Hi Jonas, the regional power and water companies buy jointly, and their next framework tender has something in it for us: a remote-controlled tracked mover for trailers. Their crews have generator and cable trailers to place in yards and substations where the van can't follow, and at the moment they shove them by hand. They expect to call off about 1,500 a year. Price counts most, then whether their own depots can repair it with ordinary hand tools and catalogue bearings and drive parts.

It has to move trailers of up to 1,500 kg with up to 300 kg nose weight, on concrete, gravel and wet grass, and take a 10% ramp and hold there with the power off. It picks up the trailer's normal 50 mm ball coupling, with the ball's centre 350 to 420 mm above the ground as on a car. If some jobs need another way of hitching up, they'll accept that, but tell them which jobs. It must turn on the spot under the hitch. Speed 6 to 10 m/min, full pull for two minutes at a time, half an hour of work on a charge, IP65. If the operator lets go or the radio drops out, it stops and stays put. It travels in a van locker 450 mm long, 500 wide and 500 high, and two people lift it in, so keep it under 30 kg.

Parts and assembly have to come in under €1,000. We're a cutting and welding shop with a small assembly bench. Anything that needs a dedicated tool is bought in, and each tool has to pay for itself within two years of orders, so make every one of them work hard.

---

**What the ramp asks**

The ramp sizes the drive. 1,500 kg on 10% pulls back with 1,500 × 9.81 × 0.0995 = 1,464 N. I allow 220 N for rolling on firm ground and 25 N for the mover's own weight on the slope, so the tracks must pull about 1,710 N. At 300 kg nose weight the ground carries some 3.2 kN, so the grip needed is 1,710 / 3,190 = 0.54. That is fair on concrete and doubtful on wet grass. At a friction of 0.6 the full ramp needs (1,710 / 0.6 − 250) / 9.81, about 265 kg on the nose, so it is only for nose-heavy trailers.

The ball sits at 400 mm, and a pull up there tries to tip a machine that may be only 450 mm long. I give the tracks 254 mm between axles, which makes the mover 392 mm long over the lugs. With the tower in the middle, tipping on the ramp starts near 700 N. I put it 62 mm ahead of the middle instead. On the level the front then lifts at (2,943 × 0.189 + 250 × 0.127) / 0.4 = 1.47 kN. On the ramp the weight's line falls 40 mm further back, and about 1.2 kN is left. The price is reversing, where the rear lifts at (2,943 × 0.065 + 250 × 0.127) / 0.4, about 550 N. That is acceptable because the chassis can turn right round under the tower and haul nose first.

1.2 kN is still less than the trailer's 1,680 N, so the full ramp can't be climbed on the ball. The ball therefore sits on an adapter that slides off a flat tongue, held by one ring pin. For ramps and soft ground the bare tongue goes into a bracket on the trailer's frame, which holds the tower upright.

**One joint, not two**

A ball joint at the foot of the tower would forgive uneven ground. The coupling is already a ball joint, though, and with two in series the tower simply falls over. So the foot only turns: a 34 mm spigot of 42CrMo4 in a greased bronze bush, standing on a bronze washer. At 1.2 kN on the ball, the moment at the top of the bush is 1,200 × 0.191 = 229 Nm, or 60 MPa in the spigot. Its M20 stud is tightened to 250 Nm, roughly 62 kN of preload, and the shoulder stays shut up to about 350 Nm.

**Where the motors go**

Each drive unit is a sealed planetary gearmotor with a spring-applied brake, 152 mm long. Two end to end between the tracks take 304 mm, and with two 135 mm belts that is 574 mm, too wide for the locker. Hanging the wheel on the gearbox shaft is worse: 1.6 kN at the middle of a 124 mm wheel puts about 99 Nm on a 14 mm shaft, some 370 MPa before any torque.

So each motor lies across its track between the two wheels, and its tail passes a sealing grommet into the body. The tails end 4 mm apart. An 06B chain, 14 to 28 teeth, drives the rear wheel. The gearbox gives 25 Nm, which the chain makes 48 Nm after losses, and both tracks pull 2 × 48 / 0.0526 = 1,830 N. The ramp needs 45 Nm a wheel. The chain pulls 25 / 0.0214 = 1.17 kN, so a bridge with its own bearing supports the outer end of the motor sprocket.

The brake holds 0.35 × 214 = 75 Nm at the wheel without current, where the parked trailer asks 39. Turning on the spot at a friction of 0.6 takes about 450 N a track if the load is spread evenly, and 700 of its 915 if the wheels carry it all. Dry concrete can grip at 0.8, which makes that 930: over the rated pull, but within the gearbox's short peak of 34 Nm.

**Wheels and belts**

The wheels run on sealed 6904 bearings on fixed 20 mm axles held by an arm at each end. If one axle lifts, each wheel on the other carries 1.6 kN. That is 0.8 kN at a bearing 16 mm from its arm, or 16 MPa in the axle, and some 60 with the chain's 1.17 kN and the belt's 0.92 kN on the same bearing, far below what hardened shaft steel bears.

A toothed wheel 124 mm long in one moulding would lose 1.3 mm of radius to draft, half the depth of its 2.7 mm grooves. I stack short acetal mouldings instead. One mould gives 12 of the 16 pieces, four of them bored afterwards for a bearing, and a second mould gives the four ends. The gaps between segments come free, and a rib inside the belt runs in one of them.

The belt is natural rubber cured round a polyester cord sleeve, with 66 teeth inside and 33 rows of lugs. Inside it, between the wheels, a polyethylene shoe on an extruded core backs the lower run when the ground is uneven. On flat ground the belt clears it by 0.45 mm.

Each axle has a crank, turned from outside with a 4 mm key, that moves both its arms alike. It gives 2.5 mm outward for tension and 5.5 mm back for fitting. The belt's rib wants the axles 12.6 mm closer to slide over the wheels, and two cranks give 11, so the rubber has to squeeze about half a millimetre. An M8 bolt then clamps each pair of arms.

**Making it for the price**

The €1,000 settles the body. A welded box would need rails, screw bosses and slots added one by one. An extruded 6063 profile brings the tower's channel, the tray's ledges, the screw ports and the slots for the nuts in one die, and needs only sawing, machining and anodising. Track frame and core are extruded too. One end-cap mould serves both ends. Arms, plates, tongue and the adapter's flat and bent parts are laser-cut steel or aluminium, which is our own trade and needs no dedicated tools.

**Electrics**

Half an hour at a mean of 190 W takes 95 Wh. With 2.2 Ah cells the pack would hold 98 and fall short as it ages, so it has 3 Ah cells of the same size: 14.8 × 9 = 133 Wh, and still 107 at 80% capacity. The price is a dearer pack, a longer charge and, above 100 Wh, the full dangerous-goods rules in shipping. Pack and control board share one tray that slides in from the rear. Each motor takes 13 A, and a 30 A blade fuse stands at the rear opening. The latching button and both motors' thermal switches lie in series with the main relay and the brakes, so any of them stops the mover whatever the controller does. It drives only while a handset key is held, and a lost signal also applies the brakes. All leads stay inside the body and its caps, with slack in the caps so that a cap can be drawn off.

**Assembly and service**

The body lies on its side. Arms, core, motor unit, spacers, cranks and wheels drop onto dowels and axles, the chain is closed, and frame, outer arms and bolts follow. The belt slides on last, then the guide tabs and cover. The tower base slides into the deck, the tray goes in, and the fuse is fitted before the rear cap. A depot changes a belt by taking off the cover and two tabs, loosening two bolts and turning the cranks back.

**Check against the brief**

- 1,500 kg on the level: met on the ball on firm ground, from about 30 kg on the nose. With only 100 kg nose weight, reversing lifts the rear at about 235 N against the 220 N needed, so there the mover should haul nose first. If an end still lifts by 3 degrees, the control board's accelerometer stops the drive, and the mover settles again. The controller turns this stop off only while a switch shows the tongue in the frame bracket, where the mover can't tip: the ramp alone is 5.7 degrees.
- 10% ramp: missed on the ball. With the tongue in a frame bracket, which is still to be designed, the drive has 120 N to spare, but 1,500 kg with less than about 265 kg on the nose lacks the grip: missed. Above that it is to be tested, since the belts' own drag and, on rough ground, the shoe's eat into the 120 N; if they use it up, the motor sprocket must get smaller. For light noses the bracket must sit nearer the trailer's axle, where half the distance doubles the load; the place has to be worked out.
- Holding without power: brakes met, 75 Nm against 39. On the ramp this too needs the bracket, and about 230 kg on the nose so that the tracks don't slide at a friction of 0.6. A trailer that tips or drags the mover there runs away, so the control must refuse slopes until a switch shows the tongue in the bracket, and every stop, on the ball too, must by itself set the trailer's own parking brake, say through its breakaway cable (unbraked trailers may go near a ramp only in the bracket), since the trailer can be on the ramp while the mover still stands level. Where the switch sits, as the tower turns without end and carries no lead, and what pulls the cable at a stop still have to be worked out. The model below has no frame bracket and neither of these two, and without the two it can't be released.
- 300 kg nose weight: met in spigot and axles on the ball. In a stiff bracket, driving astern with all the load on the rear axle puts 1,830 × 0.215 + 2,943 × 0.189 = 950 Nm on the M20 joint, which opens at 350: missed. The bracket must let the tower tilt a little, or the joint must grow. The M8 screws that hold the axles' inner ends, the deck and the tower's welds are to be worked out for the same case and tested.
- Ball: 50 mm, centre at 400 mm, met.
- Turning on the spot: the drive has the pull for it at a friction of 0.6, but dry concrete may call on the motors' peak; to be tested. The tower stands 62 mm ahead of the middle, so the hitch may wander by some centimetres in a turn, or 124 mm in half a turn about the middle; to be tested. Where the load puts the turning point has to be worked out, and the tower or the steering matched to it.
- Speed: 9.1 m/min empty at 14.8 V, met. A full pack's 16.8 V makes that 10.3, over the 10, so the controller must cap it. I estimate 7 at full pull, to be tested.
- Two minutes at full pull: met by the motors, which are rated for three; the control board's heat is to be tested.
- Half an hour on a charge: met on paper, with 133 Wh in a new pack and 107 in an aged one against 95, and to be tested, since it hangs on the 190 W mean.
- IP65: to be tested. It rests on foam gaskets squeezed 35%, grommets and O-rings.
- Stop on release or lost radio: provided for, to be tested.
- Locker: 392 × 440 × 422 mm, met.
- Mass: I budgeted 22.8 kg and the pieces add up to about 25.5 kg. Met.
- Gravel and wet grass: to be tested. The wheels' flange discs run only 13 mm above the ground and will drag in soft soil, so they must get smaller or the lugs taller. On the ball, a bump of 13 mm under one axle also tilts the mover by 3 degrees and may stop it, so a delay or a wider angle for that stop has to be worked out.
- Repair: bearings, chain and gearmotors are bought parts, and hand tools do, except that a bearing needs a vice to press it in. Belts, sprockets and wheel mouldings are our own spares. The buyer asked for catalogue drive parts: will the depots take these from us?
- €1,000, and each tool paid back in two years: not costed. Parts, assembly and tools must be priced before release, the tools over 3,000 movers. The shared moulds, the extrusions and the laser-cut parts serve both.

design.py (build123d, millimetres) builds the pieces and their assembly, and ends with product, the parts list, where each made piece names the folder of its shop programs. Its other words: bodies: what moves as one, the first standing still; joins: how the copies of a body hold; joints: a tree, each at 0 in the pose drawn; couples: gears, screws, belts and cables; rolls: how it runs on the floor; cables: drawn only; order: each copy with the way it comes from, and how far; show: about six seconds of the product at work; along: threaded on before the wire is fixed; carries: the load of its use; yearly: how many are made in a year; spec: the ratings, loads, sizes and flows of such a product; drives: what moves each axis; tools: tool points with their payload. Part 1 of 3:

FILE: design.py
"""Radio-controlled tracked trailer mover with its low tower and ball adapter. The front is at -x."""

from functools import cache
from math import acos, atan2, cos, degrees, hypot, pi, radians, sin, sqrt, tan

from build123d import *


SIDES = LEFT, RIGHT = (-1, 1)
ENDS = FRONT, REAR = (-1, 1)
BASE = (Align.CENTER, Align.CENTER, Align.MIN)
HANGING = (Align.CENTER, Align.CENTER, Align.MAX)
CLEAR = {3: 3.4, 4: 4.5, 5: 5.5, 6: 6.6, 8: 9}
CORE = {3: 2.5, 4: 3.3, 5: 4.2, 6: 5, 8: 6.8}
WASHER_T, SLEEVE_EDGE, LEAD_IN = 1.6, 0.3, 0.6
COUNTERSINK = 2.24  # head over thread, ISO 10642

# Belt and wheels: half-inch teeth, 26 on a wheel, 66 in the belt
TOOTH_PITCH, WHEEL_TEETH, BELT_TEETH = 12.7, 26, 66
PITCH_R = WHEEL_TEETH * TOOTH_PITCH / (2 * pi)
WHEELBASE = (BELT_TEETH - WHEEL_TEETH) / 2 * TOOTH_PITCH
AXLE_X, AXLE_Z = WHEELBASE / 2, 69
WHEEL_R, BELT_R, LUG_R = 51.5, 58, AXLE_Z
BELT_Y, BELT_W = 68, 135
CORD_T, CORD_W = 1.4, 132
HORN_H, HORN_ROOT, HORN_TIP = 4, 6.5, 4.5  # the guide rib inside the belt
TOOTH_H, TOOTH_ROOT, TOOTH_TIP, TOOTH_FOOT = 2.3, 4.4, 2.8, 0.4
GROOVE_H, GROOVE_MOUTH, GROOVE_FLOOR = 2.7, 5.2, 3.4
LUG_ROOT, LUG_TIP, LUG_RAMP, LUG_START = 16, 9, 5, TOOTH_PITCH
LUG_GAPS, GAP_ROOT, GAP_TIP = (-35, -5, 25), 5, 10
SEGMENTS, SEGMENT_W, SEGMENT_GAP, SEGMENT_WALL, END_W, SPROCKET_T = 3, 26, 7.5, 3, 11, 5
WHEEL_Y, SEGMENT_PITCH = 67, SEGMENT_W + SEGMENT_GAP
WHEEL_W = SEGMENTS * SEGMENT_PITCH + SPROCKET_T + SEGMENT_GAP + END_W
HORN_Y = WHEEL_Y + 2 * SEGMENT_PITCH - SEGMENT_GAP / 2
HORN_AT = HORN_Y - BELT_Y - BELT_W / 2
CORE_R, HUB_D, SPOKES = 27, 43, 6
WHEEL_SCREW_R = 32  # to clear the chain
WHEEL_SCREW_L, WHEEL_HOLE, WHEEL_WELL_D, EAR_R = 120, 6.1, 10.5, 7
DISC_D, DISC_BORE, DISC_T = 112, 72, 3
BEARING_D, BEARING_W, BEARING_RING, BEARING_SINK, END_SINK = 37, 9, 25.5, 2.8, 4  # a 6904-2RS at each end of a wheel
AXLE_D, AXLE_END_Y, CLIP_PLAY = 20, 205, 0.2
AXLE_SCREW_HOLE, AXLE_THREAD, AXLE_PILOT = 11.5, 17, 21
CLIP_GROOVE_D, CLIP_GROOVE_W, CLIP_T = 19, 1.3, 1.2  # DIN 471 for a 20 shaft

# Body profile
BODY_L, WALL_Y, BODY_WALL, BELLY_Z, BELLY_T = 290, 56, 4, 37, 3
DECK_Z, CHANNEL_Z, CHANNEL_Y, LIP_Y, LIP_Z = 170, 159.5, 47.5, 38, 166.5
WING_Y, WING_Z, WING_R, WING_CROWN_Y, WING_SKIN = 90.5, 145.5, 76, 39, 2.5
FLUTES, FLUTE_START, FLUTE_STEP, FLUTE_W, FLUTE_H = 7, 20, 3.3, 2.4, 0.7
PORT_Y, PORT_ZS, PORT_BOSS, PORT_DEPTH = 50, (43, 154), 9.5, 15
SLOT_FLOOR_Y, SLOT_BACK, SLOT_LIP, SLOT_H, RAIL_Z = 50, 3, 2.5, 11, 23
TRAY_Z, TRAY_T, LEDGE, LEDGE_T = 116, 2, 4, 2.5

# Track frame, arms and ties
ARM_W, ARM_T, ARM_PLAY, ARM_NOSE, ARM_CORNER = 40, 5, 0.4, 30, 10
ARM_GAP = 12  # so that both arms can draw back
INNER_ARM_NOSE, INNER_ARM_CORNER, INNER_ARM_GAP, RIB_T = 14, 6, 0.2, 3
INNER_ARM_Y = WALL_Y + INNER_ARM_GAP
SLOT_Y = INNER_ARM_Y + ARM_T
FRAME_L, FRAME_Y, FRAME_WEB, FRAME_TOP_Z = 164, 192, 4, 116
OUTER_ARM_Y = FRAME_Y + FRAME_WEB
FRAME_FACE_Y = OUTER_ARM_Y + ARM_T
STRIP_ZS = (39, 103)
TIE_X, TIE_Z = 57, 31
TIE_XS, ARM_BOLT_XS = (-TIE_X, 0, TIE_X), (TIE_X, -TIE_X)
FLOOR_L, FLOOR_Z, FLOOR_T, FLOOR_SPAN_T, TIE_BORE, TIE_BOSS_D = 138, 24.25, 3, 5, 7, 13  # the track's core
POST_W, POST_HEAD, POST_WEB, CHAIN_BED_Z = 16, 24, 4, 33.5
DOWEL_HOLE, DOWEL_D, DOWEL_BORE, DOWEL_DEPTH = 12, 11.85, 8.5, 6  # hollow dowels round the arm bolts
ARM_SPACER_D, BRIDGE_TUBE = 18, (12, 7)
CROSS_BAR_D, CROSS_BAR_HOLE, BAR_LEAD, BAR_THREAD, BAR_PILOT = 20, 20.15, 9, 27, 31
O_RING_CORD, O_RING_SEAT_D, O_RING_SEAT = 2, 23.2, 2.4  # seals each cross bar in the wall
NUT_STRIP, STRIP_PIN_X, STRIP_PIN_D, STRIP_PIN_L, STRIP_PIN_HOLE = (140, 10, 6), TIE_X / 2, 4, 12, 4.2
SHOE_T, SHOE_PLAY, SHOE_RAMP, SHOE_TIP, SLIPPER_H = 4, 0.3, 9, 1.5, 8
HOOK_W, HOOK_REACH, HOOK_T, HOOK_PITCH = 14, 3.3, 3, 96

# Tensioner: for each axle a crank whose two pins move both its arms alike
CRANK_X, CRANK_Z, CRANK_THROW, CRANK_SET = 37, 63, 4, 1.5
CRANK_D, CRANK_NECK_D, CRANK_PIN_D, CRANK_PLAY, CRANK_BOSS_D = 17, 10, 8, 0.2, 22.5
CRANK_JOURNALS, CRANK_RAMP, CRANK_HEX, CRANK_HEX_DEPTH = (10, 6), 30, 4, 5
DRAW_BACK, TAKE_UP = CRANK_THROW + CRANK_SET, CRANK_THROW - CRANK_SET

# Drive: 107:1 planetary gearmotor with a spring-applied brake, and an ISO 606 06B-1 chain, 14 to 28 teeth
MOTOR_X, MOTOR_Z, MOTOR_Y, MOTOR_PLATE_T = 1, 82, 154, 6
GEARBOX_D, GEARBOX_L, MOTOR_D, MOTOR_L, BRAKE_D, BRAKE_L = 52, 70, 50, 68, 40, 14
PILOT_D, MOTOR_PCD, MOTOR_HOLE_ANGLE, MOTOR_THREAD = 26, 40, 22.5, 12
SHAFT_D, SHAFT_L, KEY_W, KEY_L, KEY_SEAT, KEY_TOP, KEY_PLAY = 14, 35, 5, 28, 4, 9.3, 0.03  # DIN 6885 key 5 x 5
GROMMET_HOLE, GROMMET_D, GROMMET_LIP, GROMMET_SQUEEZE, GROMMET_SEAT_D = 54, 60, 2, 0.55, 62
CHAIN_PITCH, ROLLER_D, LINKS, SMALL_TEETH, BIG_TEETH = 9.525, 6.35, 48, 14, 28
CHAIN_W, CHAIN_CLIP = 13.5, 8.1  # over the pins, and from the middle to the ends of the connecting link's pins
BRIDGE_BEARING_BORE, BRIDGE_BEARING_W, BRIDGE_BEARING_RING = 25, 7, 28.5  # 6805-2RS
SPROCKET_NOSE_D, SPROCKET_NOSE_L, SPROCKET_HUB_D, SPROCKET_HUB_L, JOURNAL_D = 24, 9, 28, 8, BRIDGE_BEARING_BORE + 0.01
BRIDGE_X, BRIDGE_T, BRIDGE_D, BRIDGE_END_D, BRIDGE_BORE = 35, 10, 48, 16, 33
CHAIN_Y = WHEEL_Y + SEGMENTS * SEGMENT_PITCH + SPROCKET_T / 2

# Guide tabs
TAB_T, TAB_R, TAB_JOGGLE, TAB_FLARE = 1.5, 2.3, 45, 35
TAB_FOOT_W, TAB_FOOT_H, TAB_NECK, TAB_FLAT, TAB_WING, TAB_SCREWS, TAB_BEND_Y = 25, 10, 16, 17, 4.5, 13, 5.5
TAB_X, TAB_Z, TAB_OFFSET, TAB_BLADE = 71, 108.5, 3, (12, 35.5)
GUIDE_X, GUIDE_Z, GUIDE_OFFSET, GUIDE_BLADE = 50, 101, 4.5, (14, 40)
GUIDE_Y, GUIDE_THREAD, GUIDE_PILOT = WALL_Y + ARM_T, 5.6, 6.8  # on a rib, so that no screw goes through the wall

# Side cover
COVER_Y, COVER_R, COVER_WALL, COVER_RIM_H, COVER_H = 205.5, 51, 2.3, 4.5, 14.5
DOME_R, DOME_CENTRE, BADGE_R, BADGE_DEPTH = 42.5, 12, 16.5, 0.9
COVER_SCREWS, COVER_WELL_D, COVER_SEAT = 82, 11, 3.5
POCKET_W, POCKET_H, POCKET_RISE, COVER_LIP_L, COVER_LIP_H = 35, 11, 2.5, 276, 3

# End caps and panels
CAP_WALL, CAP_DRAFT, CAP_DEPTH, CAP_R, CAP_CHIN_R, CAP_CROWN_Z, CAP_PROUD = 2.5, 1.5, 40, 185, 88, 91, 0.8
TRUNK_Y, FLANGE_Y, FLANGE_T, WING_ROOT_Z, CAP_WELL_D, BROW_R = 54, 57, 3, 141.5, 10.5, 5
SCALLOP_Y, SCALLOP_Z, SCALLOP_H = 48, 123, 20
SHELF_SLOPE, BAR_T, BAR_H, DRAINS, DRAIN_PITCH, DRAIN = 7, 4, 8.5, 5, 14, (10.5, 4)
GROOVE_ZS, GROOVE_L = (53, 68, 83), 72
PANEL_Z, PANEL_DEPTH, PANEL_TILT, PANEL_W, PANEL_H, PANEL_T = 103, 32.5, 13, 74, 54, 0.5
NOSE_R, NOSE_DEPTH = 11, 27.7
BUTTON_AT, BUTTON_D, LAMP_AT, LAMP_D = (22, 15), 12, (-22, 15), 3
BUTTON_HOLE, LAMP_HOLE = BUTTON_D + 0.2, LAMP_D + 0.1
BEZEL_D, FITTING_L, SEAL_T, SEAL_SQUEEZE = 15, 16, 1, 0.2
BEZEL_Z = PANEL_T + SEAL_T - SEAL_SQUEEZE
GASKET_T, GASKET_SQUEEZE, GASKET_WEB, CAP_STOP_D = 2, 0.7, 5, 7  # closed-cell EPDM foam
CAP_WASHER = (9, 4.3, 0.8)  # seals the screw port
CAP_X = BODY_L / 2 + GASKET_T - GASKET_SQUEEZE

# Tower
TOWER_X, TONGUE_Z = -62, 295
PLATE_L, PLATE_W, PLATE_T, LOCK_Y = 120, 94, 6, 43
LOCK_SEAT_Z, LOCK_SEAT_D, LOCK_THREAD, LOCK_PILOT = DECK_Z - 0.5, 8, 17.2, 18.5
SOCKET_D, SOCKET_BORE, SOCKET_MOUTH, SOCKET_H, SOCKET_SCREW_DROP, SOCKET_EDGE = 60, 44, 2.5, 44, 9, 0.8
SOCKET_Z = CHANNEL_Z + PLATE_T
SWIVEL_BORE, SWIVEL_PLAY, SWIVEL_FOOT_D, SWIVEL_FOOT_H, SWIVEL_HEX, SWIVEL_HEX_DEPTH = 34, 0.08, 39, 5, 14, 12
THRUST_BORE, THRUST_T, BUSH_PLAY, BUSH_HOLE, FOOT_PLAY = 20, 3, 0.15, 8.5, 0.3
V_RING_W, V_RING_H, V_RING_SQUEEZE = 4, 6, 0.5  # VA-35, as fitted
COLLAR_Z, COLLAR_D, COLLAR_H, COLLAR_EDGE, COLLAR_SCREW_Z = 215, 48, 13, 1, 4.5
STUD_D, STUD_PITCH, STUD_L, PLUG_L = 20, 1.5, 25, 26
TUBE_D, TUBE_WALL = 50, 4
WELD_LEG, BEVEL_H, ROOT_D, ROOT_H = 3.5, 4, 43, 1
TONGUE_W, TONGUE_T, TONGUE_NOSE, NOSE_END_R, TONGUE_WAIST, TONGUE_HOLE = 70, 6, 83, 25, 35, 12
TAIL_W, RING_PIN_X, RING_PIN_D, LUG_T, LOWER_LUG_DROP = 26, 53, 8, 5, 20

# Ball adapter
ADAPTER_L, ADAPTER_W, ADAPTER_T, ADAPTER_PLAY = 70, 100, 5, 0.5
ADAPTER_CURL, ADAPTER_LEG = 135, 10
CHEEK_TOP, CHEEK_DROP, THROAT_W, EYE_DROP = 21, 14, 58, 12.5
EYE_ROOT_W, EYE_ROOT_L = 58, 5
BOSS_TOP, BOSS_H, BOSS_EDGE = 57, 4, 2.5
BALL_D, BALL_RISE, BALL_FLAT, BALL_NECK, BALL_FOOT, BALL_SPANNER = 50, 48, 22, 28, 41, 38  # ISO 1103

# Electrics
TRAY_L, TRAY_W, NOTCH_L, NOTCH_W, WINDOW_X, WINDOW_W, STOP_W, STOP_H = 289.4, 103, 12, 72, 25, 60, 40, 16
BOARD_X, BOARD_L, BOARD_W, BOARD_T, BOARD_HOLES, STANDOFF_H = -72, 112, 92, 1.6, (102, 82), 8
BOARD_Z = TRAY_Z + STANDOFF_H
PACK_X, PACK = 106.5, (76, 70, 64)  # 4 x 3 cells of 18.4 x 65.2 lie across it, under their protection board
PAD_T, PAD_SQUEEZE, STRAP_T, STRAP_L, STRAP_W, STRAP_SCREWS = 4, 1.3, 1.5, 56, 95, (40, 87)
PACK_Z = TRAY_Z - PAD_T + PAD_SQUEEZE - PACK[2]
# Connectors: the socket's length, width and height, how far the plug stands out, its poles and their pitch
XT60, XT30, XH2, XH4 = (18.5, 15.5, 8.4, 9, 2, 7.2), (14.5, 10, 5.2, 7, 2, 5), (11.5, 7.4, 6.1, 2.5, 2, 2.5), (11.5, 12.4, 6.1, 2.5, 4, 2.5)
PH4, COUPLING = (7.6, 9.9, 4.8, 2.5, 4, 2), (18, 12, 8.6, 10, 2, 5.08)
MOTOR_SOCKET_Y, BRAKE_HEADER_Y, CHARGE_HEADER_Y, ANTENNA_AT, SOCKET_WALL = 28, 13, 28, (-44.5, 9), 0.9
BATTERY_PINS_X, MOTOR_PINS_X = 39.5, -43
# At the rear opening, where a hand reaches them: the main fuse (ISO 8820-3, type C) and the coupling of the rear cap's lead
FUSE_BODY, FUSE_BLADE, FUSE_PITCH, FUSE_SINK = (12.4, 19.1, 5.1), (6.5, 5.2, 0.65), 9.2, 4
HOLDER, HOLDER_AT, COUPLING_AT, EAR_L, EAR_T = (26, 23, 10), (134, -17), (130, 24), 8, 2
HEAT_PAD, HEAT_PAD_X = (30, 30, 6.5), -23
BELL_D, BELL_L, TERMINAL_R, TERMINAL_PITCH = 36, 14, 23, 8


def polar(radius, angle):
    return radius * cos(radians(angle)), radius * sin(radians(angle))


# ---------------------------------------------------------------- body

def wing_disc(grow=0):
    """The circle on which the deck's wing is curved."""
    with BuildSketch() as disc:
        with Locations((WING_CROWN_Y, DECK_Z - WING_R)):
            Circle(WING_R + grow)
    return disc.sketch


def span(x0, x1, y0, y1, radius=0):
    """A rectangle between its four edges."""
    with BuildSketch() as rectangle:
        with Locations(((x0 + x1) / 2, (y0 + y1) / 2)):
            RectangleRounded(x1 - x0, y1 - y0, radius) if radius else Rectangle(x1 - x0, y1 - y0)
    return rectangle.sketch


def arm_ribs(y0, y1):
    """The two ribs between which the axle arms slide."""
    edge = (ARM_W + ARM_PLAY) / 2
    return [span(y0, y1, AXLE_Z + edge, AXLE_Z + edge + RIB_T), span(y0, y1, AXLE_Z - edge - RIB_T, AXLE_Z - edge)]


@cache
def body_section():
    inside = WALL_Y - BODY_WALL
    with BuildSketch() as wing:
        add(wing_disc())
        add(span(LIP_Y, WING_Y, WING_Z, DECK_Z), mode=Mode.INTERSECT)
        with Locations((WING_CROWN_Y, DECK_Z - WING_R)):
            with PolarLocations(WING_R, FLUTES, 90 - FLUTE_START, -FLUTES * FLUTE_STEP):
                Trapezoid(FLUTE_W + 1, 2 * FLUTE_H, 55, rotation=90, mode=Mode.SUBTRACT)
    with BuildSketch() as wing_void:
        add(wing_disc(-WING_SKIN - FLUTE_H))
        add(span(WALL_Y, WING_Y, WING_Z + WING_SKIN, DECK_Z), mode=Mode.INTERSECT)
        fillet(wing_void.vertices(), 1.5)
    with BuildSketch() as half:
        add(span(0, WALL_Y, BELLY_Z, CHANNEL_Z))
        add(wing.sketch)
        add(wing_void.sketch, mode=Mode.SUBTRACT)
        add(span(0, CHANNEL_Y, CHANNEL_Z, LIP_Z), mode=Mode.SUBTRACT)
        add(span(0, inside, BELLY_Z + BELLY_T, CHANNEL_Z - BODY_WALL), mode=Mode.SUBTRACT)
        add(arm_ribs(WALL_Y, WALL_Y + ARM_T))
        add(span(WALL_Y, GUIDE_Y, GUIDE_Z - TAB_FOOT_H / 2, GUIDE_Z + TAB_FOOT_H / 2))
        # T-slot for the nut strip of the lower tie bolts
        add(span(SLOT_FLOOR_Y - SLOT_BACK, SLOT_Y, RAIL_Z, BELLY_Z + BODY_WALL, 1))
        add(span(SLOT_FLOOR_Y, SLOT_Y - SLOT_LIP, TIE_Z - SLOT_H / 2, TIE_Z + SLOT_H / 2), mode=Mode.SUBTRACT)
        add(span(SLOT_FLOOR_Y, SLOT_Y, TIE_Z - CLEAR[6] / 2, TIE_Z + CLEAR[6] / 2), mode=Mode.SUBTRACT)
        # Ledges for the tray
        for z in (TRAY_Z - LEDGE_T, TRAY_Z + TRAY_T + 0.4):
            add(span(inside - LEDGE, inside, z, z + LEDGE_T))
        # Rib that takes the tips of the tower's lock screws
        add(span(LOCK_Y - 4, WALL_Y, LOCK_SEAT_Z - LOCK_PILOT - 2.5, CHANNEL_Z - 1, 1))
        # Screw ports, open toward the inside
        for z, opening in zip(PORT_ZS, (135, 270)):
            with Locations((PORT_Y, z)):
                Circle(PORT_BOSS / 2)
                Circle(CORE[4] / 2, mode=Mode.SUBTRACT)
                Rectangle(PORT_BOSS, 1.7, rotation=opening, align=(Align.MIN, Align.CENTER), mode=Mode.SUBTRACT)
        mirror(about=Plane.YZ)
    return half.sketch


GUIDE_HOLES = [(end * GUIDE_X + way * TAB_SCREWS / 2, GUIDE_Z) for end in ENDS for way in (-1, 1)]
PORTS = [(side * PORT_Y, z) for z in PORT_ZS for side in SIDES]


def make_body():
    with BuildPart() as body:
        with BuildSketch(Plane.YZ):
            add(body_section())
        extrude(amount=BODY_L / 2, both=True)
        for side in SIDES:
            wall = Plane.XZ.offset(-side * (WALL_Y - BODY_WALL / 2))
            with BuildSketch(wall):
                with Locations((MOTOR_X, MOTOR_Z)):
                    Circle(GROMMET_HOLE / 2)
                with Locations([(x, AXLE_Z) for x in ARM_BOLT_XS]):
                    Circle(CROSS_BAR_HOLE / 2)
            extrude(amount=BODY_WALL / 2, both=True, mode=Mode.SUBTRACT)
            for radius, depth in ((2, GUIDE_THREAD), (CORE[4] / 2, GUIDE_PILOT)):
                with BuildSketch(Plane.XZ.offset(-side * GUIDE_Y)):
                    with Locations(GUIDE_HOLES):
                        Circle(radius)
                extrude(amount=side * depth, mode=Mode.SUBTRACT)
            with BuildSketch(Plane.XZ.offset(-side * WALL_Y)):
                with Locations([(x, AXLE_Z) for x in ARM_BOLT_XS]):
                    Circle(O_RING_SEAT_D / 2)
            extrude(amount=O_RING_SEAT, both=True, mode=Mode.SUBTRACT)
            with BuildSketch(Plane.XZ.offset(-side * (WALL_Y + ARM_T / 2))):
                with Locations((MOTOR_X, MOTOR_Z)):
                    Circle(GROMMET_SEAT_D / 2)
            extrude(amount=ARM_T / 2, both=True, mode=Mode.SUBTRACT)
            with Locations((TOWER_X, side * LOCK_Y, LOCK_SEAT_Z)):
                Cylinder(LOCK_SEAT_D / 2, 1, align=BASE, mode=Mode.SUBTRACT)
                Cylinder(2, LOCK_THREAD, align=HANGING, mode=Mode.SUBTRACT)
                Cylinder(CORE[4] / 2, LOCK_PILOT, align=HANGING, mode=Mode.SUBTRACT)
            with BuildSketch(Plane.XZ.offset(-side * SLOT_FLOOR_Y)):
                with Locations((STRIP_PIN_X, TIE_Z)):
                    Circle(STRIP_PIN_HOLE / 2)
            extrude(amount=side * SLOT_BACK, mode=Mode.SUBTRACT)
        for end in ENDS:
            with BuildSketch(Plane.YZ.offset(end * BODY_L / 2)):
                with Locations(PORTS):
                    Circle(2)
            extrude(amount=-end * PORT_DEPTH, mode=Mode.SUBTRACT)
    return body.part


# ---------------------------------------------------------------- end caps: x across, y up, z away from the body

PANEL = Plane((0, PANEL_Z, PANEL_DEPTH), x_dir=(1, 0, 0), z_dir=(0, *reversed(polar(1, PANEL_TILT))))


def wing_outline(inset=0):
    """The top of the cap with both wings, moved in by inset."""
    tip, root, tip_z = WING_Y + CAP_PROUD - inset, WING_ROOT_Z + inset, WING_Z - 2 * CAP_PROUD + inset
    with BuildSketch() as wings:
        add(wing_disc(CAP_PROUD - inset))
        add(span(0, WING_CROWN_Y, root, DECK_Z + CAP_PROUD - inset))
        Polygon((0, root), (FLANGE_Y, root), (tip, tip_z), (tip, DECK_Z + 5), (0, DECK_Z + 5), align=None, mode=Mode.INTERSECT)
        mirror(about=Plane.YZ)
    return wings.sketch


def cap_dome(inset):
    """The front: a sphere above its crown, and a tighter chin below."""
    axis, chin = CAP_DEPTH - CAP_R, CAP_DEPTH - CAP_CHIN_R
    with BuildPart() as dome:
        with BuildSketch(Plane.ZY):
            with BuildLine():
                brow = CenterArc((axis, CAP_CROWN_Z), CAP_R - inset, 0, 40)
                jaw = CenterArc((chin, CAP_CROWN_Z), CAP_CHIN_R - inset, 0, -70)
                Polyline(brow @ 1, (axis, (brow @ 1).Y), (axis, (jaw @ 1).Y), jaw @ 1)
            make_face()
        revolve(dome.pending_faces[0].rotate(Axis((0, 0, axis), (0, 1, 0)), -60), Axis((0, 0, axis), (0, 1, 0)), 120)
    return dome.part


def cap_recess(grow):
    """The shelf and the panel's hollow, with the antenna nose left standing in it."""
    reach, top = CAP_DEPTH + 5, DECK_Z + 5
    sill = PANEL.from_local_coords((0, -1.5 - grow * 0.5, -grow))
    with BuildPart() as recess:
        with BuildSketch(Plane.ZY):
            Polygon((sill.Z, sill.Y), (reach, sill.Y - reach + sill.Z), (reach, top),
                    (sill.Z - (top - sill.Y) * tan(radians(PANEL_TILT)), top), align=None)
        extrude(amount=FLANGE_Y, both=True)
        with Locations((0, PANEL_Z, NOSE_DEPTH - NOSE_R)):
            Cylinder(NOSE_R - grow, top, rotation=(-90, 0, 0), align=BASE, mode=Mode.SUBTRACT)
        with BuildSketch(Plane.ZY):
            Polygon((0, CHANNEL_Z - grow), (reach, CHANNEL_Z - grow - reach * tan(radians(SHELF_SLOPE))), (reach, top), (0, top), align=None)
        extrude(amount=FLANGE_Y, both=True)
        extrude(span(-LIP_Y - grow, LIP_Y + grow, BELLY_Z, top + 5), reach, taper=-CAP_DRAFT, mode=Mode.INTERSECT)
    return recess.part


def cap_form(inset):
    """The cap's skin at inset 0, and the room behind it at one wall's inset."""
    floor = 0 if inset else FLANGE_T
    with BuildPart() as form:
        extrude(span(inset - TRUNK_Y, TRUNK_Y - inset, BELLY_Z + inset, CHANNEL_Z, 3), CAP_DEPTH + 1, taper=CAP_DRAFT)
        extrude(wing_outline(inset), CAP_DEPTH - 6, dir=(0, 0, 1), taper=CAP_DRAFT / 2)
        add(cap_dome(inset), mode=Mode.INTERSECT)
        if not inset:
            front = form.faces().filter_by(GeomType.SPHERE).sort_by(SortBy.AREA)[-1]
            fillet(front.edges().filter_by_position(Axis.Y, WING_Z + 5, DECK_Z + 5), BROW_R)
        add(cap_recess(inset), mode=Mode.SUBTRACT)
        # Wells of the four screws, and the scallops in both flanks
        well = CAP_WELL_D / 2 + inset
        with BuildSketch(Plane.XY.offset(floor)) as wells:
            with Locations((PORT_Y, PORT_ZS[1])):
                Circle(well)
            add(span(PORT_Y - well, WING_Y, 0, PORT_ZS[0] + well, well))
            add(span(SCALLOP_Y - inset, WING_Y, SCALLOP_Z - SCALLOP_H / 2 - inset, SCALLOP_Z + SCALLOP_H / 2 + inset, 6 + inset))
            mirror(about=Plane.YZ)
        extrude(amount=CAP_DEPTH, dir=(0, 0, 1), taper=-CAP_DRAFT, mode=Mode.SUBTRACT)
    return form.part


@cache
def cap_moulding():
    with BuildPart() as grooves:
        with BuildSketch():
            with Locations([(0, z) for z in GROOVE_ZS]):
                SlotOverall(GROOVE_L, 1.8)
        extrude(amount=CAP_DEPTH + 1)
        add(cap_dome(0.8), mode=Mode.SUBTRACT)
    with BuildPart() as room:
        add(cap_form(CAP_WALL))
        # Webs shut the wings off from the dry room, so that the gasket is pressed all round it
        with BuildSketch():
            add(span(LIP_Y + 1, PORT_Y - 4, CHANNEL_Z - CAP_WALL - 0.3, CHANNEL_Z + 0.3))
            add(span(TRUNK_Y - CAP_WALL, TRUNK_Y + 0.3, WING_ROOT_Z + 1, PORT_ZS[1] - 4))
            mirror(about=Plane.YZ)
        extrude(amount=CAP_DEPTH, dir=(0, 0, 1), taper=-CAP_DRAFT / 2, mode=Mode.SUBTRACT)
    with BuildPart() as cap:
        add(cap_form(0))
        extrude(span(-FLANGE_Y, FLANGE_Y, BELLY_Z, WING_ROOT_Z + 6, 5), FLANGE_T, taper=CAP_DRAFT)
        add(room.part, mode=Mode.SUBTRACT)
        add(grooves.part, mode=Mode.SUBTRACT)
        # The bar that closes the deck channel, with its drain slots
        with BuildSketch():
            add(span(-LIP_Y - 1, LIP_Y + 1, CHANNEL_Z - 1, CHANNEL_Z + BAR_H))
        extrude(amount=BAR_T, taper=CAP_DRAFT)
        with BuildSketch():
            with Locations((0, CHANNEL_Z + DRAIN[1] / 2 + 0.5)):
                with GridLocations(DRAIN_PITCH, 1, DRAINS, 1):
                    RectangleRounded(*DRAIN, 1)
        extrude(amount=BAR_T, taper=-3, mode=Mode.SUBTRACT)
        # Each screw clamps through a stop that sets the gasket's squeeze
        with Locations(PORTS):
            Cylinder(CAP_STOP_D / 2, GASKET_T - GASKET_SQUEEZE, align=HANGING)
            Cylinder(CLEAR[4] / 2, 2 * FLANGE_T, mode=Mode.SUBTRACT)
    return cap.part


def make_end_cap():
    with BuildPart() as cap:
        add(cap_moulding())
        with BuildSketch(PANEL):
            with Locations(BUTTON_AT):
                Circle(BUTTON_HOLE / 2)
            with Locations(LAMP_AT):
                Circle(LAMP_HOLE / 2)
        extrude(amount=-CAP_WALL - 1, mode=Mode.SUBTRACT)
    return cap.part


def panel_outline(lamp):
    reach = (NOSE_R + 0.4) / sin(radians(PANEL_TILT))
    nose_tip = (PANEL_DEPTH - NOSE_DEPTH - 0.4) / sin(radians(PANEL_TILT))
    with BuildSketch() as panel:
        add(span(-PANEL_W / 2, PANEL_W / 2, 0, PANEL_H, 1.5))
        with Locations((0, nose_tip + reach)):
            Ellipse(NOSE_R + 0.4, reach, mode=Mode.SUBTRACT)
        with Locations(BUTTON_AT):
            Circle(BUTTON_HOLE / 2, mode=Mode.SUBTRACT)
        if lamp:
            with Locations(LAMP_AT):
                Circle(LAMP_HOLE / 2, mode=Mode.SUBTRACT)
    return panel.sketch


def plate(outline, thickness):
    """A flat piece on z = 0."""
    with BuildPart() as flat:
        extrude(outline, thickness, dir=(0, 0, 1))
    return flat.part


def make_front_panel():
    return plate(panel_outline(lamp=True), PANEL_T)


def make_rear_panel():
    return plate(panel_outline(lamp=False), PANEL_T)


def gasket_outline():
    with BuildSketch() as gasket:
        add(wing_outline(CAP_PROUD))
        add(span(-FLANGE_Y, FLANGE_Y, BELLY_Z - 0.6, WING_Z + 5, 5))
        add(span(-LIP_Y, LIP_Y, CHANNEL_Z, DECK_Z + 5), mode=Mode.SUBTRACT)
        with BuildSketch(mode=Mode.SUBTRACT) as window:
            add(span(GASKET_WEB - WALL_Y + 1, WALL_Y - GASKET_WEB - 1, BELLY_Z + GASKET_WEB, CHANNEL_Z - GASKET_WEB))
            chamfer(window.vertices(), 11)
        with Locations(PORTS):
            Circle(CAP_STOP_D / 2, mode=Mode.SUBTRACT)
    return gasket.sketch


def make_cap_gasket():
    return plate(gasket_outline(), GASKET_T)


# ---------------------------------------------------------------- belt and wheels: x along the track, y up, z across

def belt_station(run):
    """The place at run along the belt's pitch line, on the line between the axles, with y pointing outward."""
    half = WHEELBASE + pi * PITCH_R
    lap, run = divmod(run % (2 * half), half)
    x, turn = min(run, WHEELBASE) - AXLE_X, degrees(max(run - WHEELBASE, 0) / PITCH_R)
    return Rot(0, 0, 180 * lap) * Pos(x, 0) * Rot(0, 0, 180 + turn)


def slot_outline(radius):
    with BuildSketch() as outline:
        SlotCenterToCenter(WHEELBASE, 2 * radius)
    return outline.sketch


def tread_row(hand):
    """One row of four blocks; every other row is the same, turned end for end."""
    sink = 1.5
    flank = (LUG_ROOT - LUG_TIP) / 2 / (LUG_R - BELT_R)
    with BuildPart() as row:
        with BuildSketch():
            Polygon((-LUG_ROOT / 2 - sink * flank, BELT_R - sink), (LUG_ROOT / 2 + sink * flank, BELT_R - sink),
                    (LUG_TIP / 2, LUG_R), (-LUG_TIP / 2, LUG_R), align=None)
        extrude(amount=BELT_W / 2, both=True)
        with BuildSketch(Plane.ZY):
            with Locations((0, BELT_R - sink)):
                Trapezoid(BELT_W, LUG_R - BELT_R + sink, degrees(atan2(LUG_R - BELT_R + sink, LUG_RAMP)), align=(Align.CENTER, Align.MIN))
            for gap in LUG_GAPS:
                z = hand * gap
                Polygon((z - GAP_ROOT / 2, BELT_R - sink), (z + GAP_ROOT / 2, BELT_R - sink), (z + GAP_TIP / 2, LUG_R),
                        (z - GAP_TIP / 2, LUG_R), align=None, mode=Mode.SUBTRACT)
        extrude(amount=LUG_ROOT, both=True, mode=Mode.INTERSECT)
    return row.part


def make_belt_cord():
    """The sleeve that carries the pull. Its facing lies on the mould's core and holds the cords on the pitch line; it stands on the mould's floor."""
    with BuildPart() as cord:
        with BuildSketch(Plane.XY.offset(-BELT_W / 2)):
            add(slot_outline(PITCH_R + CORD_T / 2))
            add(slot_outline(WHEEL_R), mode=Mode.SUBTRACT)
        extrude(amount=CORD_W)
    return cord.part


def inner_tooth(height, root, tip):
    """The section of a tooth or rib on the belt's inside, with y pointing outward."""
    half = [(tip / 2, WHEEL_R - height), (root / 2, WHEEL_R - TOOTH_FOOT), (root / 2, PITCH_R)]
    with BuildSketch() as section:
        Polygon(*half, *[(-x, y) for x, y in reversed(half)], align=None)
    return section.sketch


def guide_horn():
    """A rib all round the belt's inside, which runs in the gap between two wheel segments."""
    section = Plane.ZY.offset(-AXLE_X) * inner_tooth(HORN_H, HORN_ROOT, HORN_TIP)
    with BuildPart() as horn:
        extrude(section, WHEELBASE, dir=(-1, 0, 0))
        revolve(section, Axis((AXLE_X, 0, 0), (0, 0, -1)), 180)
        add(horn.part, rotation=(0, 0, 180))
    return horn.part


@cache
def make_belt():
    rows = tread_row(1), tread_row(-1)
    tooth = inner_tooth(TOOTH_H, TOOTH_ROOT, TOOTH_TIP)
    teeth = [belt_station(LUG_START + k * TOOTH_PITCH) * tooth for k in range(BELT_TEETH)]
    lugs = [belt_station(LUG_START + 2 * k * TOOTH_PITCH) * rows[k % 2] for k in range(BELT_TEETH // 2)]
    with BuildPart() as belt:
        with BuildSketch():
            add(slot_outline(BELT_R))
            add(slot_outline(WHEEL_R), mode=Mode.SUBTRACT)
            add(teeth)
        extrude(amount=BELT_W / 2, both=True)
        add(lugs)
        with Locations((0, 0, HORN_AT)):
            add(guide_horn())
        add(make_belt_cord(), mode=Mode.SUBTRACT)
    return belt.part


SEGMENT_DRAFT = 0.6
SEGMENT_SLOPE = tan(radians(SEGMENT_DRAFT))
WHEEL_TURN = 90 + 180 / WHEEL_TEETH
BEARING_SEAT_D, SHOULDER_R, HUB_BORE, HUB_MOUTH = BEARING_D - 0.2, 16.5, 36, 1
SPIGOT_D, SPIGOT_L, WAIST_BORE = HUB_BORE - 0.15, SPROCKET_T + 2.5, HUB_BORE + 0.4
HUB_SEAT, END_SEAT = BEARING_SINK + BEARING_W, END_SINK + BEARING_W
RIB_ANGLES = [teeth * 360 / WHEEL_TEETH + half for teeth in (2.5, 6.5, 10.5) for half in (0, 180)]
WHEEL_SCREWS = [(way * WHEEL_SCREW_R, 0) for way in (-1, 1)]
WHEEL_WELL = WHEEL_W + DISC_T - WHEEL_SCREW_L
SEGMENT_NECK, END_NECK = SEGMENT_PITCH / 2, END_W + SEGMENT_GAP  # where the screws' holes are narrowest, from the closed face


def wheel_outline(inset):
    with BuildSketch() as outline:
        Circle(WHEEL_R - inset)
        with PolarLocations(WHEEL_R - GROOVE_H - inset, WHEEL_TEETH, 180 / WHEEL_TEETH):
            Polygon((0, GROOVE_FLOOR / 2 + inset), (0, -GROOVE_FLOOR / 2 - inset), (GROOVE_H, -GROOVE_MOUTH / 2 - inset),
                    (GROOVE_H, GROOVE_MOUTH / 2 + inset), align=None, mode=Mode.SUBTRACT)
    return outline.sketch


def wheel_moulding(width, seat, neck, hub):
    """A toothed rim on six spokes, closed face at z = 0. Ring, hub and screw bosses reach on across the gap to the next piece."""
    boss, rim, depth, ring = width + SEGMENT_GAP, WHEEL_R - GROOVE_H - 2.4, width - SEGMENT_WALL, CORE_R + SEGMENT_WALL + 0.5
    bore = HUB_BORE / 2
    with BuildPart() as moulding:
        loft([wheel_outline(width * SEGMENT_SLOPE), Plane.XY.offset(width) * wheel_outline(0)], ruled=True)
        # Cored from behind, and fluted under each tooth
        with Locations((0, 0, SEGMENT_WALL)):
            Cone(rim - depth * SEGMENT_SLOPE, rim, depth, align=BASE, mode=Mode.SUBTRACT)
            with PolarLocations(rim - 1, WHEEL_TEETH):
                Cone(2.6, 2.6 + depth * SEGMENT_SLOPE, depth, align=BASE, mode=Mode.SUBTRACT)
        Cylinder(CORE_R, SEGMENT_WALL, align=BASE, mode=Mode.SUBTRACT)
        with BuildSketch(Plane.XZ):
            Polygon((CORE_R, 0), (ring, 0), (ring - boss * SEGMENT_SLOPE, boss), (CORE_R + boss * SEGMENT_SLOPE, boss), align=None)
            Polygon((bore, HUB_MOUTH), (bore + HUB_MOUTH, 0), (HUB_D / 2, 0), *hub, (SHOULDER_R, seat), (bore - seat * SEGMENT_SLOPE, seat), align=None)
        revolve(axis=Axis.Z)
        with BuildSketch():
            with PolarLocations(BEARING_D / 2 + 0.7, SPOKES, 30):
                Rectangle(CORE_R - BEARING_D / 2 + 0.5, 3, align=(Align.MIN, Align.CENTER))
        extrude(amount=boss - 1, taper=SEGMENT_DRAFT)
        with BuildSketch(Plane.XY.offset(SEGMENT_WALL)):
            for angle in RIB_ANGLES:
                with Locations(Rot(0, 0, angle) * Pos(CORE_R + 1.5, 0)):
                    Rectangle(rim - CORE_R - 0.5, 2.2, align=(Align.MIN, Align.CENTER))
        extrude(amount=depth - 2, taper=SEGMENT_DRAFT)
        with Locations(WHEEL_SCREWS):
            Cone(5.6, 5.6 - boss * SEGMENT_SLOPE, boss, align=BASE)
            add(wheel_hole(boss, neck), mode=Mode.SUBTRACT)
    return moulding.part


def wheel_hole(length, neck):
    """It fits the screw's shank at its neck, and widens from there with the draft."""
    wall = [(WHEEL_HOLE / 2 + abs(z - neck) * SEGMENT_SLOPE, z) for z in sorted({0, neck, length})]
    return turned([(0, 0), *wall, (0, length)])


@cache
def make_wheel_segment():
    """Its bore takes the spigot of the one before; the last spigot passes through the sprocket."""
    shoulder, tip, spigot = HUB_SEAT + SEGMENT_WALL, SEGMENT_PITCH + SPIGOT_L, SPIGOT_D / 2
    nose = spigot - SPIGOT_L * SEGMENT_SLOPE
    return wheel_moulding(SEGMENT_W, HUB_SEAT, SEGMENT_NECK,
                          [(HUB_D / 2 - shoulder * SEGMENT_SLOPE, shoulder), (19.8, shoulder), (19.5, SEGMENT_PITCH), (spigot, SEGMENT_PITCH),
                           (nose, tip - LEAD_IN), (nose - LEAD_IN, tip), (SHOULDER_R - 0.4, tip)])


@cache
def wheel_end_moulding():
    """It faces the segments, and takes the last spigot and the heads of the two screws."""
    boss, bore = END_W + SEGMENT_GAP, HUB_BORE / 2
    floor = boss - SPIGOT_L + SPROCKET_T - 0.5
    with BuildPart() as end:
        add(wheel_moulding(END_W, END_SEAT, END_NECK,
                           [(HUB_D / 2 - boss * SEGMENT_SLOPE, boss), (bore + LEAD_IN, boss), (bore, boss - LEAD_IN), (bore, floor), (SHOULDER_R, floor)]))
        with Locations(WHEEL_SCREWS):
            Cone(EAR_R + 0.5, EAR_R + 0.3, WHEEL_WELL + SEGMENT_WALL, align=BASE)
            Cone(WHEEL_WELL_D / 2 + 0.1, WHEEL_WELL_D / 2, WHEEL_WELL, align=BASE, mode=Mode.SUBTRACT)
            add(wheel_hole(boss, END_NECK), mode=Mode.SUBTRACT)
    return end.part


def with_bearing_seat(moulding, depth):
    with BuildPart() as piece:
        add(moulding)
        Cylinder(BEARING_SEAT_D / 2, depth, align=BASE, mode=Mode.SUBTRACT)
    return piece.part


def make_wheel_hub():
    """A wheel's first segment, bored for the inner bearing."""
    return with_bearing_seat(make_wheel_segment(), HUB_SEAT)


def make_wheel_end():
    return with_bearing_seat(wheel_end_moulding(), END_SEAT)


def disc_outline():
    with BuildSketch() as disc:
        Circle(DISC_D / 2)
        Circle(DISC_BORE / 2, mode=Mode.SUBTRACT)
        # Two ears for the wheel's screws
        with Locations(WHEEL_SCREWS):
            Circle(EAR_R)
    return disc.sketch


def make_flange_disc():
    with BuildPart() as disc:
        extrude(disc_outline(), DISC_T, dir=(0, 0, 1))
        with Locations(WHEEL_SCREWS):
            Cylinder(3, DISC_T, align=BASE, mode=Mode.SUBTRACT)
    return disc.part


def idler_ring_outline():
    with BuildSketch() as outline:
        Circle(CORE_R + SEGMENT_WALL + 0.5)
        Circle(WAIST_BORE / 2, mode=Mode.SUBTRACT)
        with Locations(WHEEL_SCREWS):
            Circle(EAR_R + 1)
            Circle(CLEAR[6] / 2, mode=Mode.SUBTRACT)
    return outline.sketch


def make_idler_ring():
    """It stands in an idler where a drive wheel has its sprocket."""
    return plate(idler_ring_outline(), SPROCKET_T)


def turned(profile):
    """A round piece from its (radius, z) corners."""
    with BuildPart() as piece:
        with BuildSketch(Plane.XZ):
            Polygon(*profile, align=None)
        revolve(axis=Axis.Z)
    return piece.part


AXLE_L, CLIP_AT = AXLE_END_Y - SLOT_Y, FRAME_FACE_Y + CLIP_PLAY - SLOT_Y


def make_axle():
    """It is screwed to the inner arm at z = 0 and clipped outside the outer one, so that both arms share the wheel's side thrust."""
    r, groove = AXLE_D / 2, CLIP_GROOVE_D / 2
    with BuildPart() as axle:
        add(turned([(0, 0), (r - 0.3, 0), (r, 0.3), (r, CLIP_AT), (groove, CLIP_AT), (groove, CLIP_AT + CLIP_GROOVE_W), (r, CLIP_AT + CLIP_GROOVE_W),
                    (r, AXLE_L - 0.8), (r - 0.8, AXLE_L), (0, AXLE_L)]))
        Cylinder(4, AXLE_THREAD, align=BASE, mode=Mode.SUBTRACT)
        Cylinder(CORE[8] / 2, AXLE_PILOT, align=BASE, mode=Mode.SUBTRACT)
    return axle.part


def sleeve(outside, bore, length):
    with BuildPart() as tube:
        Cylinder(outside / 2, length, align=BASE)
        Cylinder(bore / 2, length, align=BASE, mode=Mode.SUBTRACT)
        chamfer(tube.edges().filter_by(GeomType.CIRCLE), SLEEVE_EDGE)
    return tube.part


RING_D, RING_BORE, RING_L = 25, AXLE_D + 0.2, WHEEL_Y + BEARING_SINK - SLOT_Y
SPACER_Y = MOTOR_Y + MOTOR_PLATE_T
CORE_W, POST_L, SPACER_L = FRAME_Y - SLOT_Y, MOTOR_Y - SLOT_Y, FRAME_Y - SPACER_Y
BRIDGE_Y = CHAIN_Y + SPROCKET_T / 2 + SPROCKET_HUB_L
BRIDGE_L = BRIDGE_Y - SPACER_Y


def make_axle_ring():
    return sleeve(RING_D, RING_BORE, RING_L)


def make_bridge_spacer():
    return sleeve(*BRIDGE_TUBE, BRIDGE_L)


def dowel_end(z, length):
    """The (radius, z) corners of a hollow dowel, from its shoulder at z to its bore; length has the sign of the way it points."""
    r, tip, lead = DOWEL_D / 2, z + length, LEAD_IN * length / abs(length)
    return [(r, z), (r, tip - lead), (r - LEAD_IN, tip), (DOWEL_BORE / 2, tip)]


SPACER_DOWELS = MOTOR_PLATE_T + DOWEL_DEPTH - 1, FRAME_WEB - 0.5


def make_arm_spacer():
    """One dowel passes through the motor plate into the core, the other locates the frame."""
    r = ARM_SPACER_D / 2
    return turned([*reversed(dowel_end(0, -SPACER_DOWELS[0])), (r, 0), (r, SPACER_L), *dowel_end(SPACER_L, SPACER_DOWELS[1])])


@cache
def core_section():
    """A floor that backs the wear shoe, and two posts, each with bosses for tie bolt, arm bolt and crank; y is the height."""
    left, right = TIE_X - POST_W / 2, TIE_X + POST_W / 2
    with BuildSketch() as section:
        add(span(0, FLOOR_L / 2, FLOOR_Z, FLOOR_Z + FLOOR_T))
        add(span(0, TIE_X, FLOOR_Z, FLOOR_Z + FLOOR_SPAN_T))
        add(span(left, right, FLOOR_Z, 2 * TIE_Z - FLOOR_Z))
        add(span(TIE_X - POST_WEB / 2, TIE_X + POST_WEB / 2, TIE_Z, AXLE_Z))
        add(span(left, right, AXLE_Z - POST_HEAD / 2, AXLE_Z + POST_HEAD / 2))
        add(span(CRANK_X, TIE_X, AXLE_Z - POST_HEAD / 2, AXLE_Z))
        with Locations((CRANK_X, CRANK_Z)):
            Circle(CRANK_BOSS_D / 2)
        mirror(about=Plane.YZ)
        with Locations((0, TIE_Z)):
            Circle(TIE_BOSS_D / 2)
        fillet([v for v in section.vertices() if abs(v.X) > TIE_BOSS_D / 4], 1)
        for places, bore in (([(x, TIE_Z) for x in TIE_XS], TIE_BORE), ([(x, AXLE_Z) for x in ARM_BOLT_XS], CLEAR[8]), (CRANK_HOLES, CRANK_D + 1.5 * CRANK_PLAY)):
            with Locations(places):
                Circle(bore / 2, mode=Mode.SUBTRACT)
    return section.sketch


CRANK_HOLES = [(end * CRANK_X, CRANK_Z) for end in ENDS]


def make_track_core():
    """Its posts end at the motor plate, which leaves room for the chain; the floor runs on to the frame."""
    with BuildPart() as core:
        extrude(core_section(), CORE_W, dir=(0, 0, 1))
        with BuildSketch(Plane.XY.offset(POST_L)):
            add(span(TIE_BOSS_D, FLOOR_L, CHAIN_BED_Z, FRAME_TOP_Z))
            mirror(about=Plane.YZ)
        extrude(amount=CORE_W, dir=(0, 0, 1), mode=Mode.SUBTRACT)
        with Locations([(x, AXLE_Z, z) for x in ARM_BOLT_XS for z in (0, POST_L - DOWEL_DEPTH)]):
            Cylinder(DOWEL_HOLE / 2, DOWEL_DEPTH, align=BASE, mode=Mode.SUBTRACT)
    return core.part


CRANK_Y = SLOT_Y + CRANK_PLAY
CRANK_L, CRANK_PIN_L, CRANK_PILOT_D = OUTER_ARM_Y - CRANK_PLAY - CRANK_Y, ARM_T, CRANK_HEX + 0.1

CRANK_NECK = [(CRANK_D / 2, CRANK_JOURNALS[0]), (CRANK_NECK_D / 2, CRANK_JOURNALS[0] + (CRANK_D - CRANK_NECK_D) / 2 / tan(radians(CRANK_RAMP))),
              (CRANK_NECK_D / 2, CRANK_L - CRANK_JOURNALS[1] - (CRANK_D - CRANK_NECK_D) / 2 / tan(radians(CRANK_RAMP))), (CRANK_D / 2, CRANK_L - CRANK_JOURNALS[1])]


def make_tension_crank():
    """It turns in core and frame, by a key in its outer pin. Once the arm bolt is tight, the arms keep it from turning."""
    with BuildPart() as crank:
        add(turned([(0, 0), (CRANK_D / 2, 0), *CRANK_NECK, (CRANK_D / 2, CRANK_L), (0, CRANK_L)]))
        with Locations((CRANK_THROW, 0, 0)):
            Cylinder(CRANK_PIN_D / 2, CRANK_PIN_L, align=HANGING)
        with Locations((CRANK_THROW, 0, CRANK_L + CRANK_PIN_L)):
            Cylinder(CRANK_PIN_D / 2, CRANK_PIN_L, align=HANGING)
            Cylinder(CRANK_PILOT_D / 2, CRANK_HEX_DEPTH + 2, align=HANGING, mode=Mode.SUBTRACT)
        with BuildSketch(Plane.XY.offset(CRANK_L + CRANK_PIN_L)):
            with Locations((CRANK_THROW, 0)):
                RegularPolygon(CRANK_HEX / 2, 6, major_radius=False)
        extrude(amount=-CRANK_HEX_DEPTH, mode=Mode.SUBTRACT)
    return crank.part


BAR_L, BAR_DOWEL = 2 * INNER_ARM_Y, ARM_T + DOWEL_DEPTH - 0.5


def make_cross_bar():
    """It passes through both walls, so the arm bolts clamp the inner arms on its shoulders and not on the body. Its ends are dowels for arm and core."""
    r, shoulder, tip = CROSS_BAR_D / 2, BAR_L / 2, BAR_L / 2 + BAR_DOWEL
    half = [(r, shoulder - 0.5), (r - 0.5, shoulder), *dowel_end(shoulder, BAR_DOWEL), (DOWEL_BORE / 2, tip - BAR_LEAD), (4, tip - BAR_LEAD - 0.1),
            (4, tip - BAR_THREAD), (CORE[8] / 2, tip - BAR_THREAD), (CORE[8] / 2, tip - BAR_PILOT), (0, tip - BAR_PILOT)]
    return turned(half + [(x, -z) for x, z in reversed(half)])


def make_nut_strip():
    with BuildPart() as strip:
        Box(*NUT_STRIP, align=BASE)
        with Locations([(x, 0) for x in TIE_XS]):
            Cylinder(3, NUT_STRIP[2], align=BASE, mode=Mode.SUBTRACT)
        with Locations((STRIP_PIN_X, 0)):
            Cylinder(STRIP_PIN_D / 2, NUT_STRIP[2], align=BASE, mode=Mode.SUBTRACT)
    return strip.part


# ---------------------------------------------------------------- track frame

@cache
def frame_section():
    """x runs outward from the frame's back, y up."""
    face = FRAME_FACE_Y - FRAME_Y
    with BuildSketch() as section:
        add(span(0, FRAME_WEB, RAIL_Z + 1, FRAME_TOP_Z - 1))
        add(span(0, face, RAIL_Z, STRIP_ZS[0], 1))
        add(span(0, face, STRIP_ZS[1], FRAME_TOP_Z, 1))
        add(arm_ribs(0, face - 1))
    return section.sketch


TAB_HOLES = [(end * TAB_X + way * TAB_SCREWS / 2, TAB_Z) for end in ENDS for way in (-1, 1)]
COVER_HOLES = [(end * COVER_SCREWS / 2, way * COVER_SCREWS / 2) for end in ENDS for way in (-1, 1)]


def make_track_frame():
    with BuildPart() as frame:
        with BuildSketch(Plane.ZY):
            add(frame_section())
        extrude(amount=FRAME_L / 2, both=True)
        with BuildSketch():
            with Locations([(x, TIE_Z) for x in TIE_XS]):
                Circle(CLEAR[6] / 2)
            with Locations([(x, AXLE_Z) for x in ARM_BOLT_XS]):
                Circle(DOWEL_HOLE / 2)
            with Locations(CRANK_HOLES):
                Circle((CRANK_D + CRANK_PLAY) / 2)
            with Locations(TAB_HOLES + [(x, AXLE_Z + y) for x, y in COVER_HOLES]):
                Circle(2)
        extrude(amount=FRAME_FACE_Y - FRAME_Y, mode=Mode.SUBTRACT)
    return frame.part


PUSH_X = CRANK_X + CRANK_SET + CRANK_PIN_D / 2


def arm_outline(start, nose, corner, slot):
    """The axle is at the origin; the slot lets the rear arms slide to tension the chain, and the front ones the belt."""
    with BuildSketch() as arm:
        add(span(start - AXLE_X, nose, -ARM_W / 2, ARM_W / 2))
        chamfer(arm.vertices().group_by(Axis.X)[-1], corner)
        fillet(arm.vertices(), 2)
        with Locations((TIE_X + CRANK_SET - AXLE_X, 0)):
            SlotCenterToCenter(DRAW_BACK + TAKE_UP, slot, mode=Mode.SUBTRACT)
    return arm.sketch


def outer_arm_outline():
    slot = CRANK_PIN_D + CRANK_PLAY
    with BuildSketch() as arm:
        add(arm_outline(ARM_GAP / 2, ARM_NOSE, ARM_CORNER, CLEAR[8]))
        Circle(AXLE_D / 2 + 0.1, mode=Mode.SUBTRACT)
        # The crank's pin runs in this
        with Locations((PUSH_X - slot / 2 - AXLE_X, CRANK_Z + CRANK_THROW / 2 - AXLE_Z)):
            SlotCenterToCenter(CRANK_THROW, slot, rotation=90, mode=Mode.SUBTRACT)
    return arm.sketch


def inner_arm_outline():
    """The crank's pin pushes on its tail."""
    return arm_outline(PUSH_X, INNER_ARM_NOSE, INNER_ARM_CORNER, DOWEL_HOLE + 0.2)


def make_outer_arm():
    return plate(outer_arm_outline(), ARM_T)


def countersunk(d, hole, thickness):
    """What a countersunk hole takes out of a plate, from z = 0 upward."""
    head = COUNTERSINK * d / 2
    return turned([(0, 0), (head, 0), (hole / 2, head - hole / 2), (hole / 2, thickness), (0, thickness)])


def make_inner_arm():
    with BuildPart() as arm:
        extrude(inner_arm_outline(), ARM_T, dir=(0, 0, 1))
        add(countersunk(8, AXLE_SCREW_HOLE, ARM_T), mode=Mode.SUBTRACT)
    return arm.part


def motor_holes(hand=1):
    return [polar(MOTOR_PCD / 2, hand * MOTOR_HOLE_ANGLE + 90 * k) for k in range(4)]


def motor_plate_outline():
    edge, foot, shoulder, top = TIE_X + 11, CRANK_Z - 15, AXLE_Z + POST_HEAD / 2, MOTOR_Z + 29
    with BuildSketch() as outline:
        Polygon((-edge, foot), (edge, foot), (edge, shoulder), (20, top), (-20, top), (-edge, shoulder), align=None)
        fillet(outline.vertices(), 6)
        with Locations(CRANK_HOLES):
            Circle(CRANK_D / 2 + 0.5, mode=Mode.SUBTRACT)
        with Locations((MOTOR_X, MOTOR_Z)):
            Circle(PILOT_D / 2 + 0.1, mode=Mode.SUBTRACT)
            with PolarLocations(BRIDGE_X, 2):
                Circle(CLEAR[6] / 2, mode=Mode.SUBTRACT)
    return outline.sketch


def make_motor_plate():
    """The motor's screws lie flush under the chain. Each face has four countersinks, so the same plate serves left and right."""
    with BuildPart() as motor_plate:
        extrude(motor_plate_outline(), MOTOR_PLATE_T, dir=(0, 0, 1))
        with Locations([(x, AXLE_Z) for x in ARM_BOLT_XS]):
            Cylinder(DOWEL_HOLE / 2, MOTOR_PLATE_T, align=BASE, mode=Mode.SUBTRACT)
        with Locations(Pos(MOTOR_X, MOTOR_Z), Pos(MOTOR_X, MOTOR_Z, MOTOR_PLATE_T) * FLIP):
            with Locations(motor_holes(-1)):
                add(countersunk(5, CLEAR[5], MOTOR_PLATE_T), mode=Mode.SUBTRACT)
    return motor_plate.part


def bridge_outline():
    hub, end = BRIDGE_D / 2, BRIDGE_END_D / 2
    lead = degrees(acos((hub - end) / BRIDGE_X))
    (x0, y0), (x1, y1) = polar(hub, lead), polar(end, lead)
    with BuildSketch() as outline:
        Polygon((0, -y0), (x0, -y0), (BRIDGE_X + x1, -y1), (BRIDGE_X + x1, y1), (x0, y0), (0, y0), align=None)
        with Locations((BRIDGE_X, 0)):
            Circle(end)
        mirror(about=Plane.YZ)
        Circle(hub)
        Circle(BRIDGE_BORE / 2, mode=Mode.SUBTRACT)
    return outline.sketch


def make_bearing_bridge():
    """Holds the motor sprocket's outer bearing, so that the chain's pull doesn't overhang the gearbox."""
    with BuildPart() as bridge:
        extrude(bridge_outline(), BRIDGE_T, dir=(0, 0, 1))
        Cylinder(BEARING_D / 2, BRIDGE_BEARING_W, align=BASE, mode=Mode.SUBTRACT)
        Cone(BEARING_D / 2 + 0.5, BEARING_D / 2, 0.5, align=BASE, mode=Mode.SUBTRACT)
        with PolarLocations(BRIDGE_X, 2):
            Cylinder(3, BRIDGE_T, align=BASE, mode=Mode.SUBTRACT)
    return bridge.part


SHOE_WALL_X = FLOOR_L / 2 + SHOE_PLAY
SHOE_END_X, HOOK_Z = SHOE_WALL_X + SHOE_T, FLOOR_T + SHOE_PLAY
HOOK_YS = [(CORE_W + way * HOOK_PITCH) / 2 for way in (-1, 1)]


def hook_windows():
    """The openings under the shoe's four hooks, through which the mould forms them."""
    with BuildPart() as windows:
        with BuildSketch(Plane.XY.offset(HOOK_Z)):
            for y in HOOK_YS:
                add(span(SHOE_WALL_X - HOOK_REACH - 0.2, SHOE_WALL_X + 0.2, y - HOOK_W / 2 - 0.2, y + HOOK_W / 2 + 0.2))
        extrude(amount=HOOK_Z + SHOE_T + 1, dir=(0, 0, -1), taper=-1)
        mirror(about=Plane.YZ)
    return windows.part


def make_wear_shoe():
    """A sole that lies under the core's floor at z = 0 and hooks over its edges; y runs outward. A slack chain runs on the top of its end wall."""
    near, far = SHOE_PLAY, CORE_W - SHOE_PLAY
    with BuildPart() as shoe:
        extrude(span(-SHOE_END_X, SHOE_END_X, near, far), SHOE_T, dir=(0, 0, -1), taper=2)
        chamfer(shoe.edges().filter_by(Axis.Y).group_by(Axis.Z)[0], SHOE_RAMP, SHOE_T - SHOE_TIP, reference=shoe.faces().sort_by(Axis.Z)[0])
        with BuildPart() as wall:
            extrude(span(SHOE_WALL_X, SHOE_END_X, near, far), SLIPPER_H, dir=(0, 0, 1), taper=1.5)
            fillet(wall.edges().filter_by(Axis.Y).group_by(Axis.Z)[-1], 1.5)
            with BuildSketch(Plane.XY.offset(HOOK_Z)):
                for y in HOOK_YS:
                    add(span(SHOE_WALL_X - HOOK_REACH, SHOE_WALL_X + 1, y - HOOK_W / 2, y + HOOK_W / 2))
            extrude(amount=HOOK_T, taper=1.5)
            mirror(about=Plane.YZ)
        add(hook_windows(), mode=Mode.SUBTRACT)
        # Groove for the belt's guide rib
        with BuildSketch(Plane.YZ):
            with Locations((HORN_Y - SLOT_Y, -SHOE_T)):
                Trapezoid(HORN_ROOT + 2, HORN_H - TOOTH_H + 0.2, 60, align=(Align.CENTER, Align.MIN))
        extrude(amount=SHOE_END_X, both=True, mode=Mode.SUBTRACT)
    return shoe.part


# ---------------------------------------------------------------- chain drive

def pitch_radius(teeth):
    return CHAIN_PITCH / 2 / sin(pi / teeth)
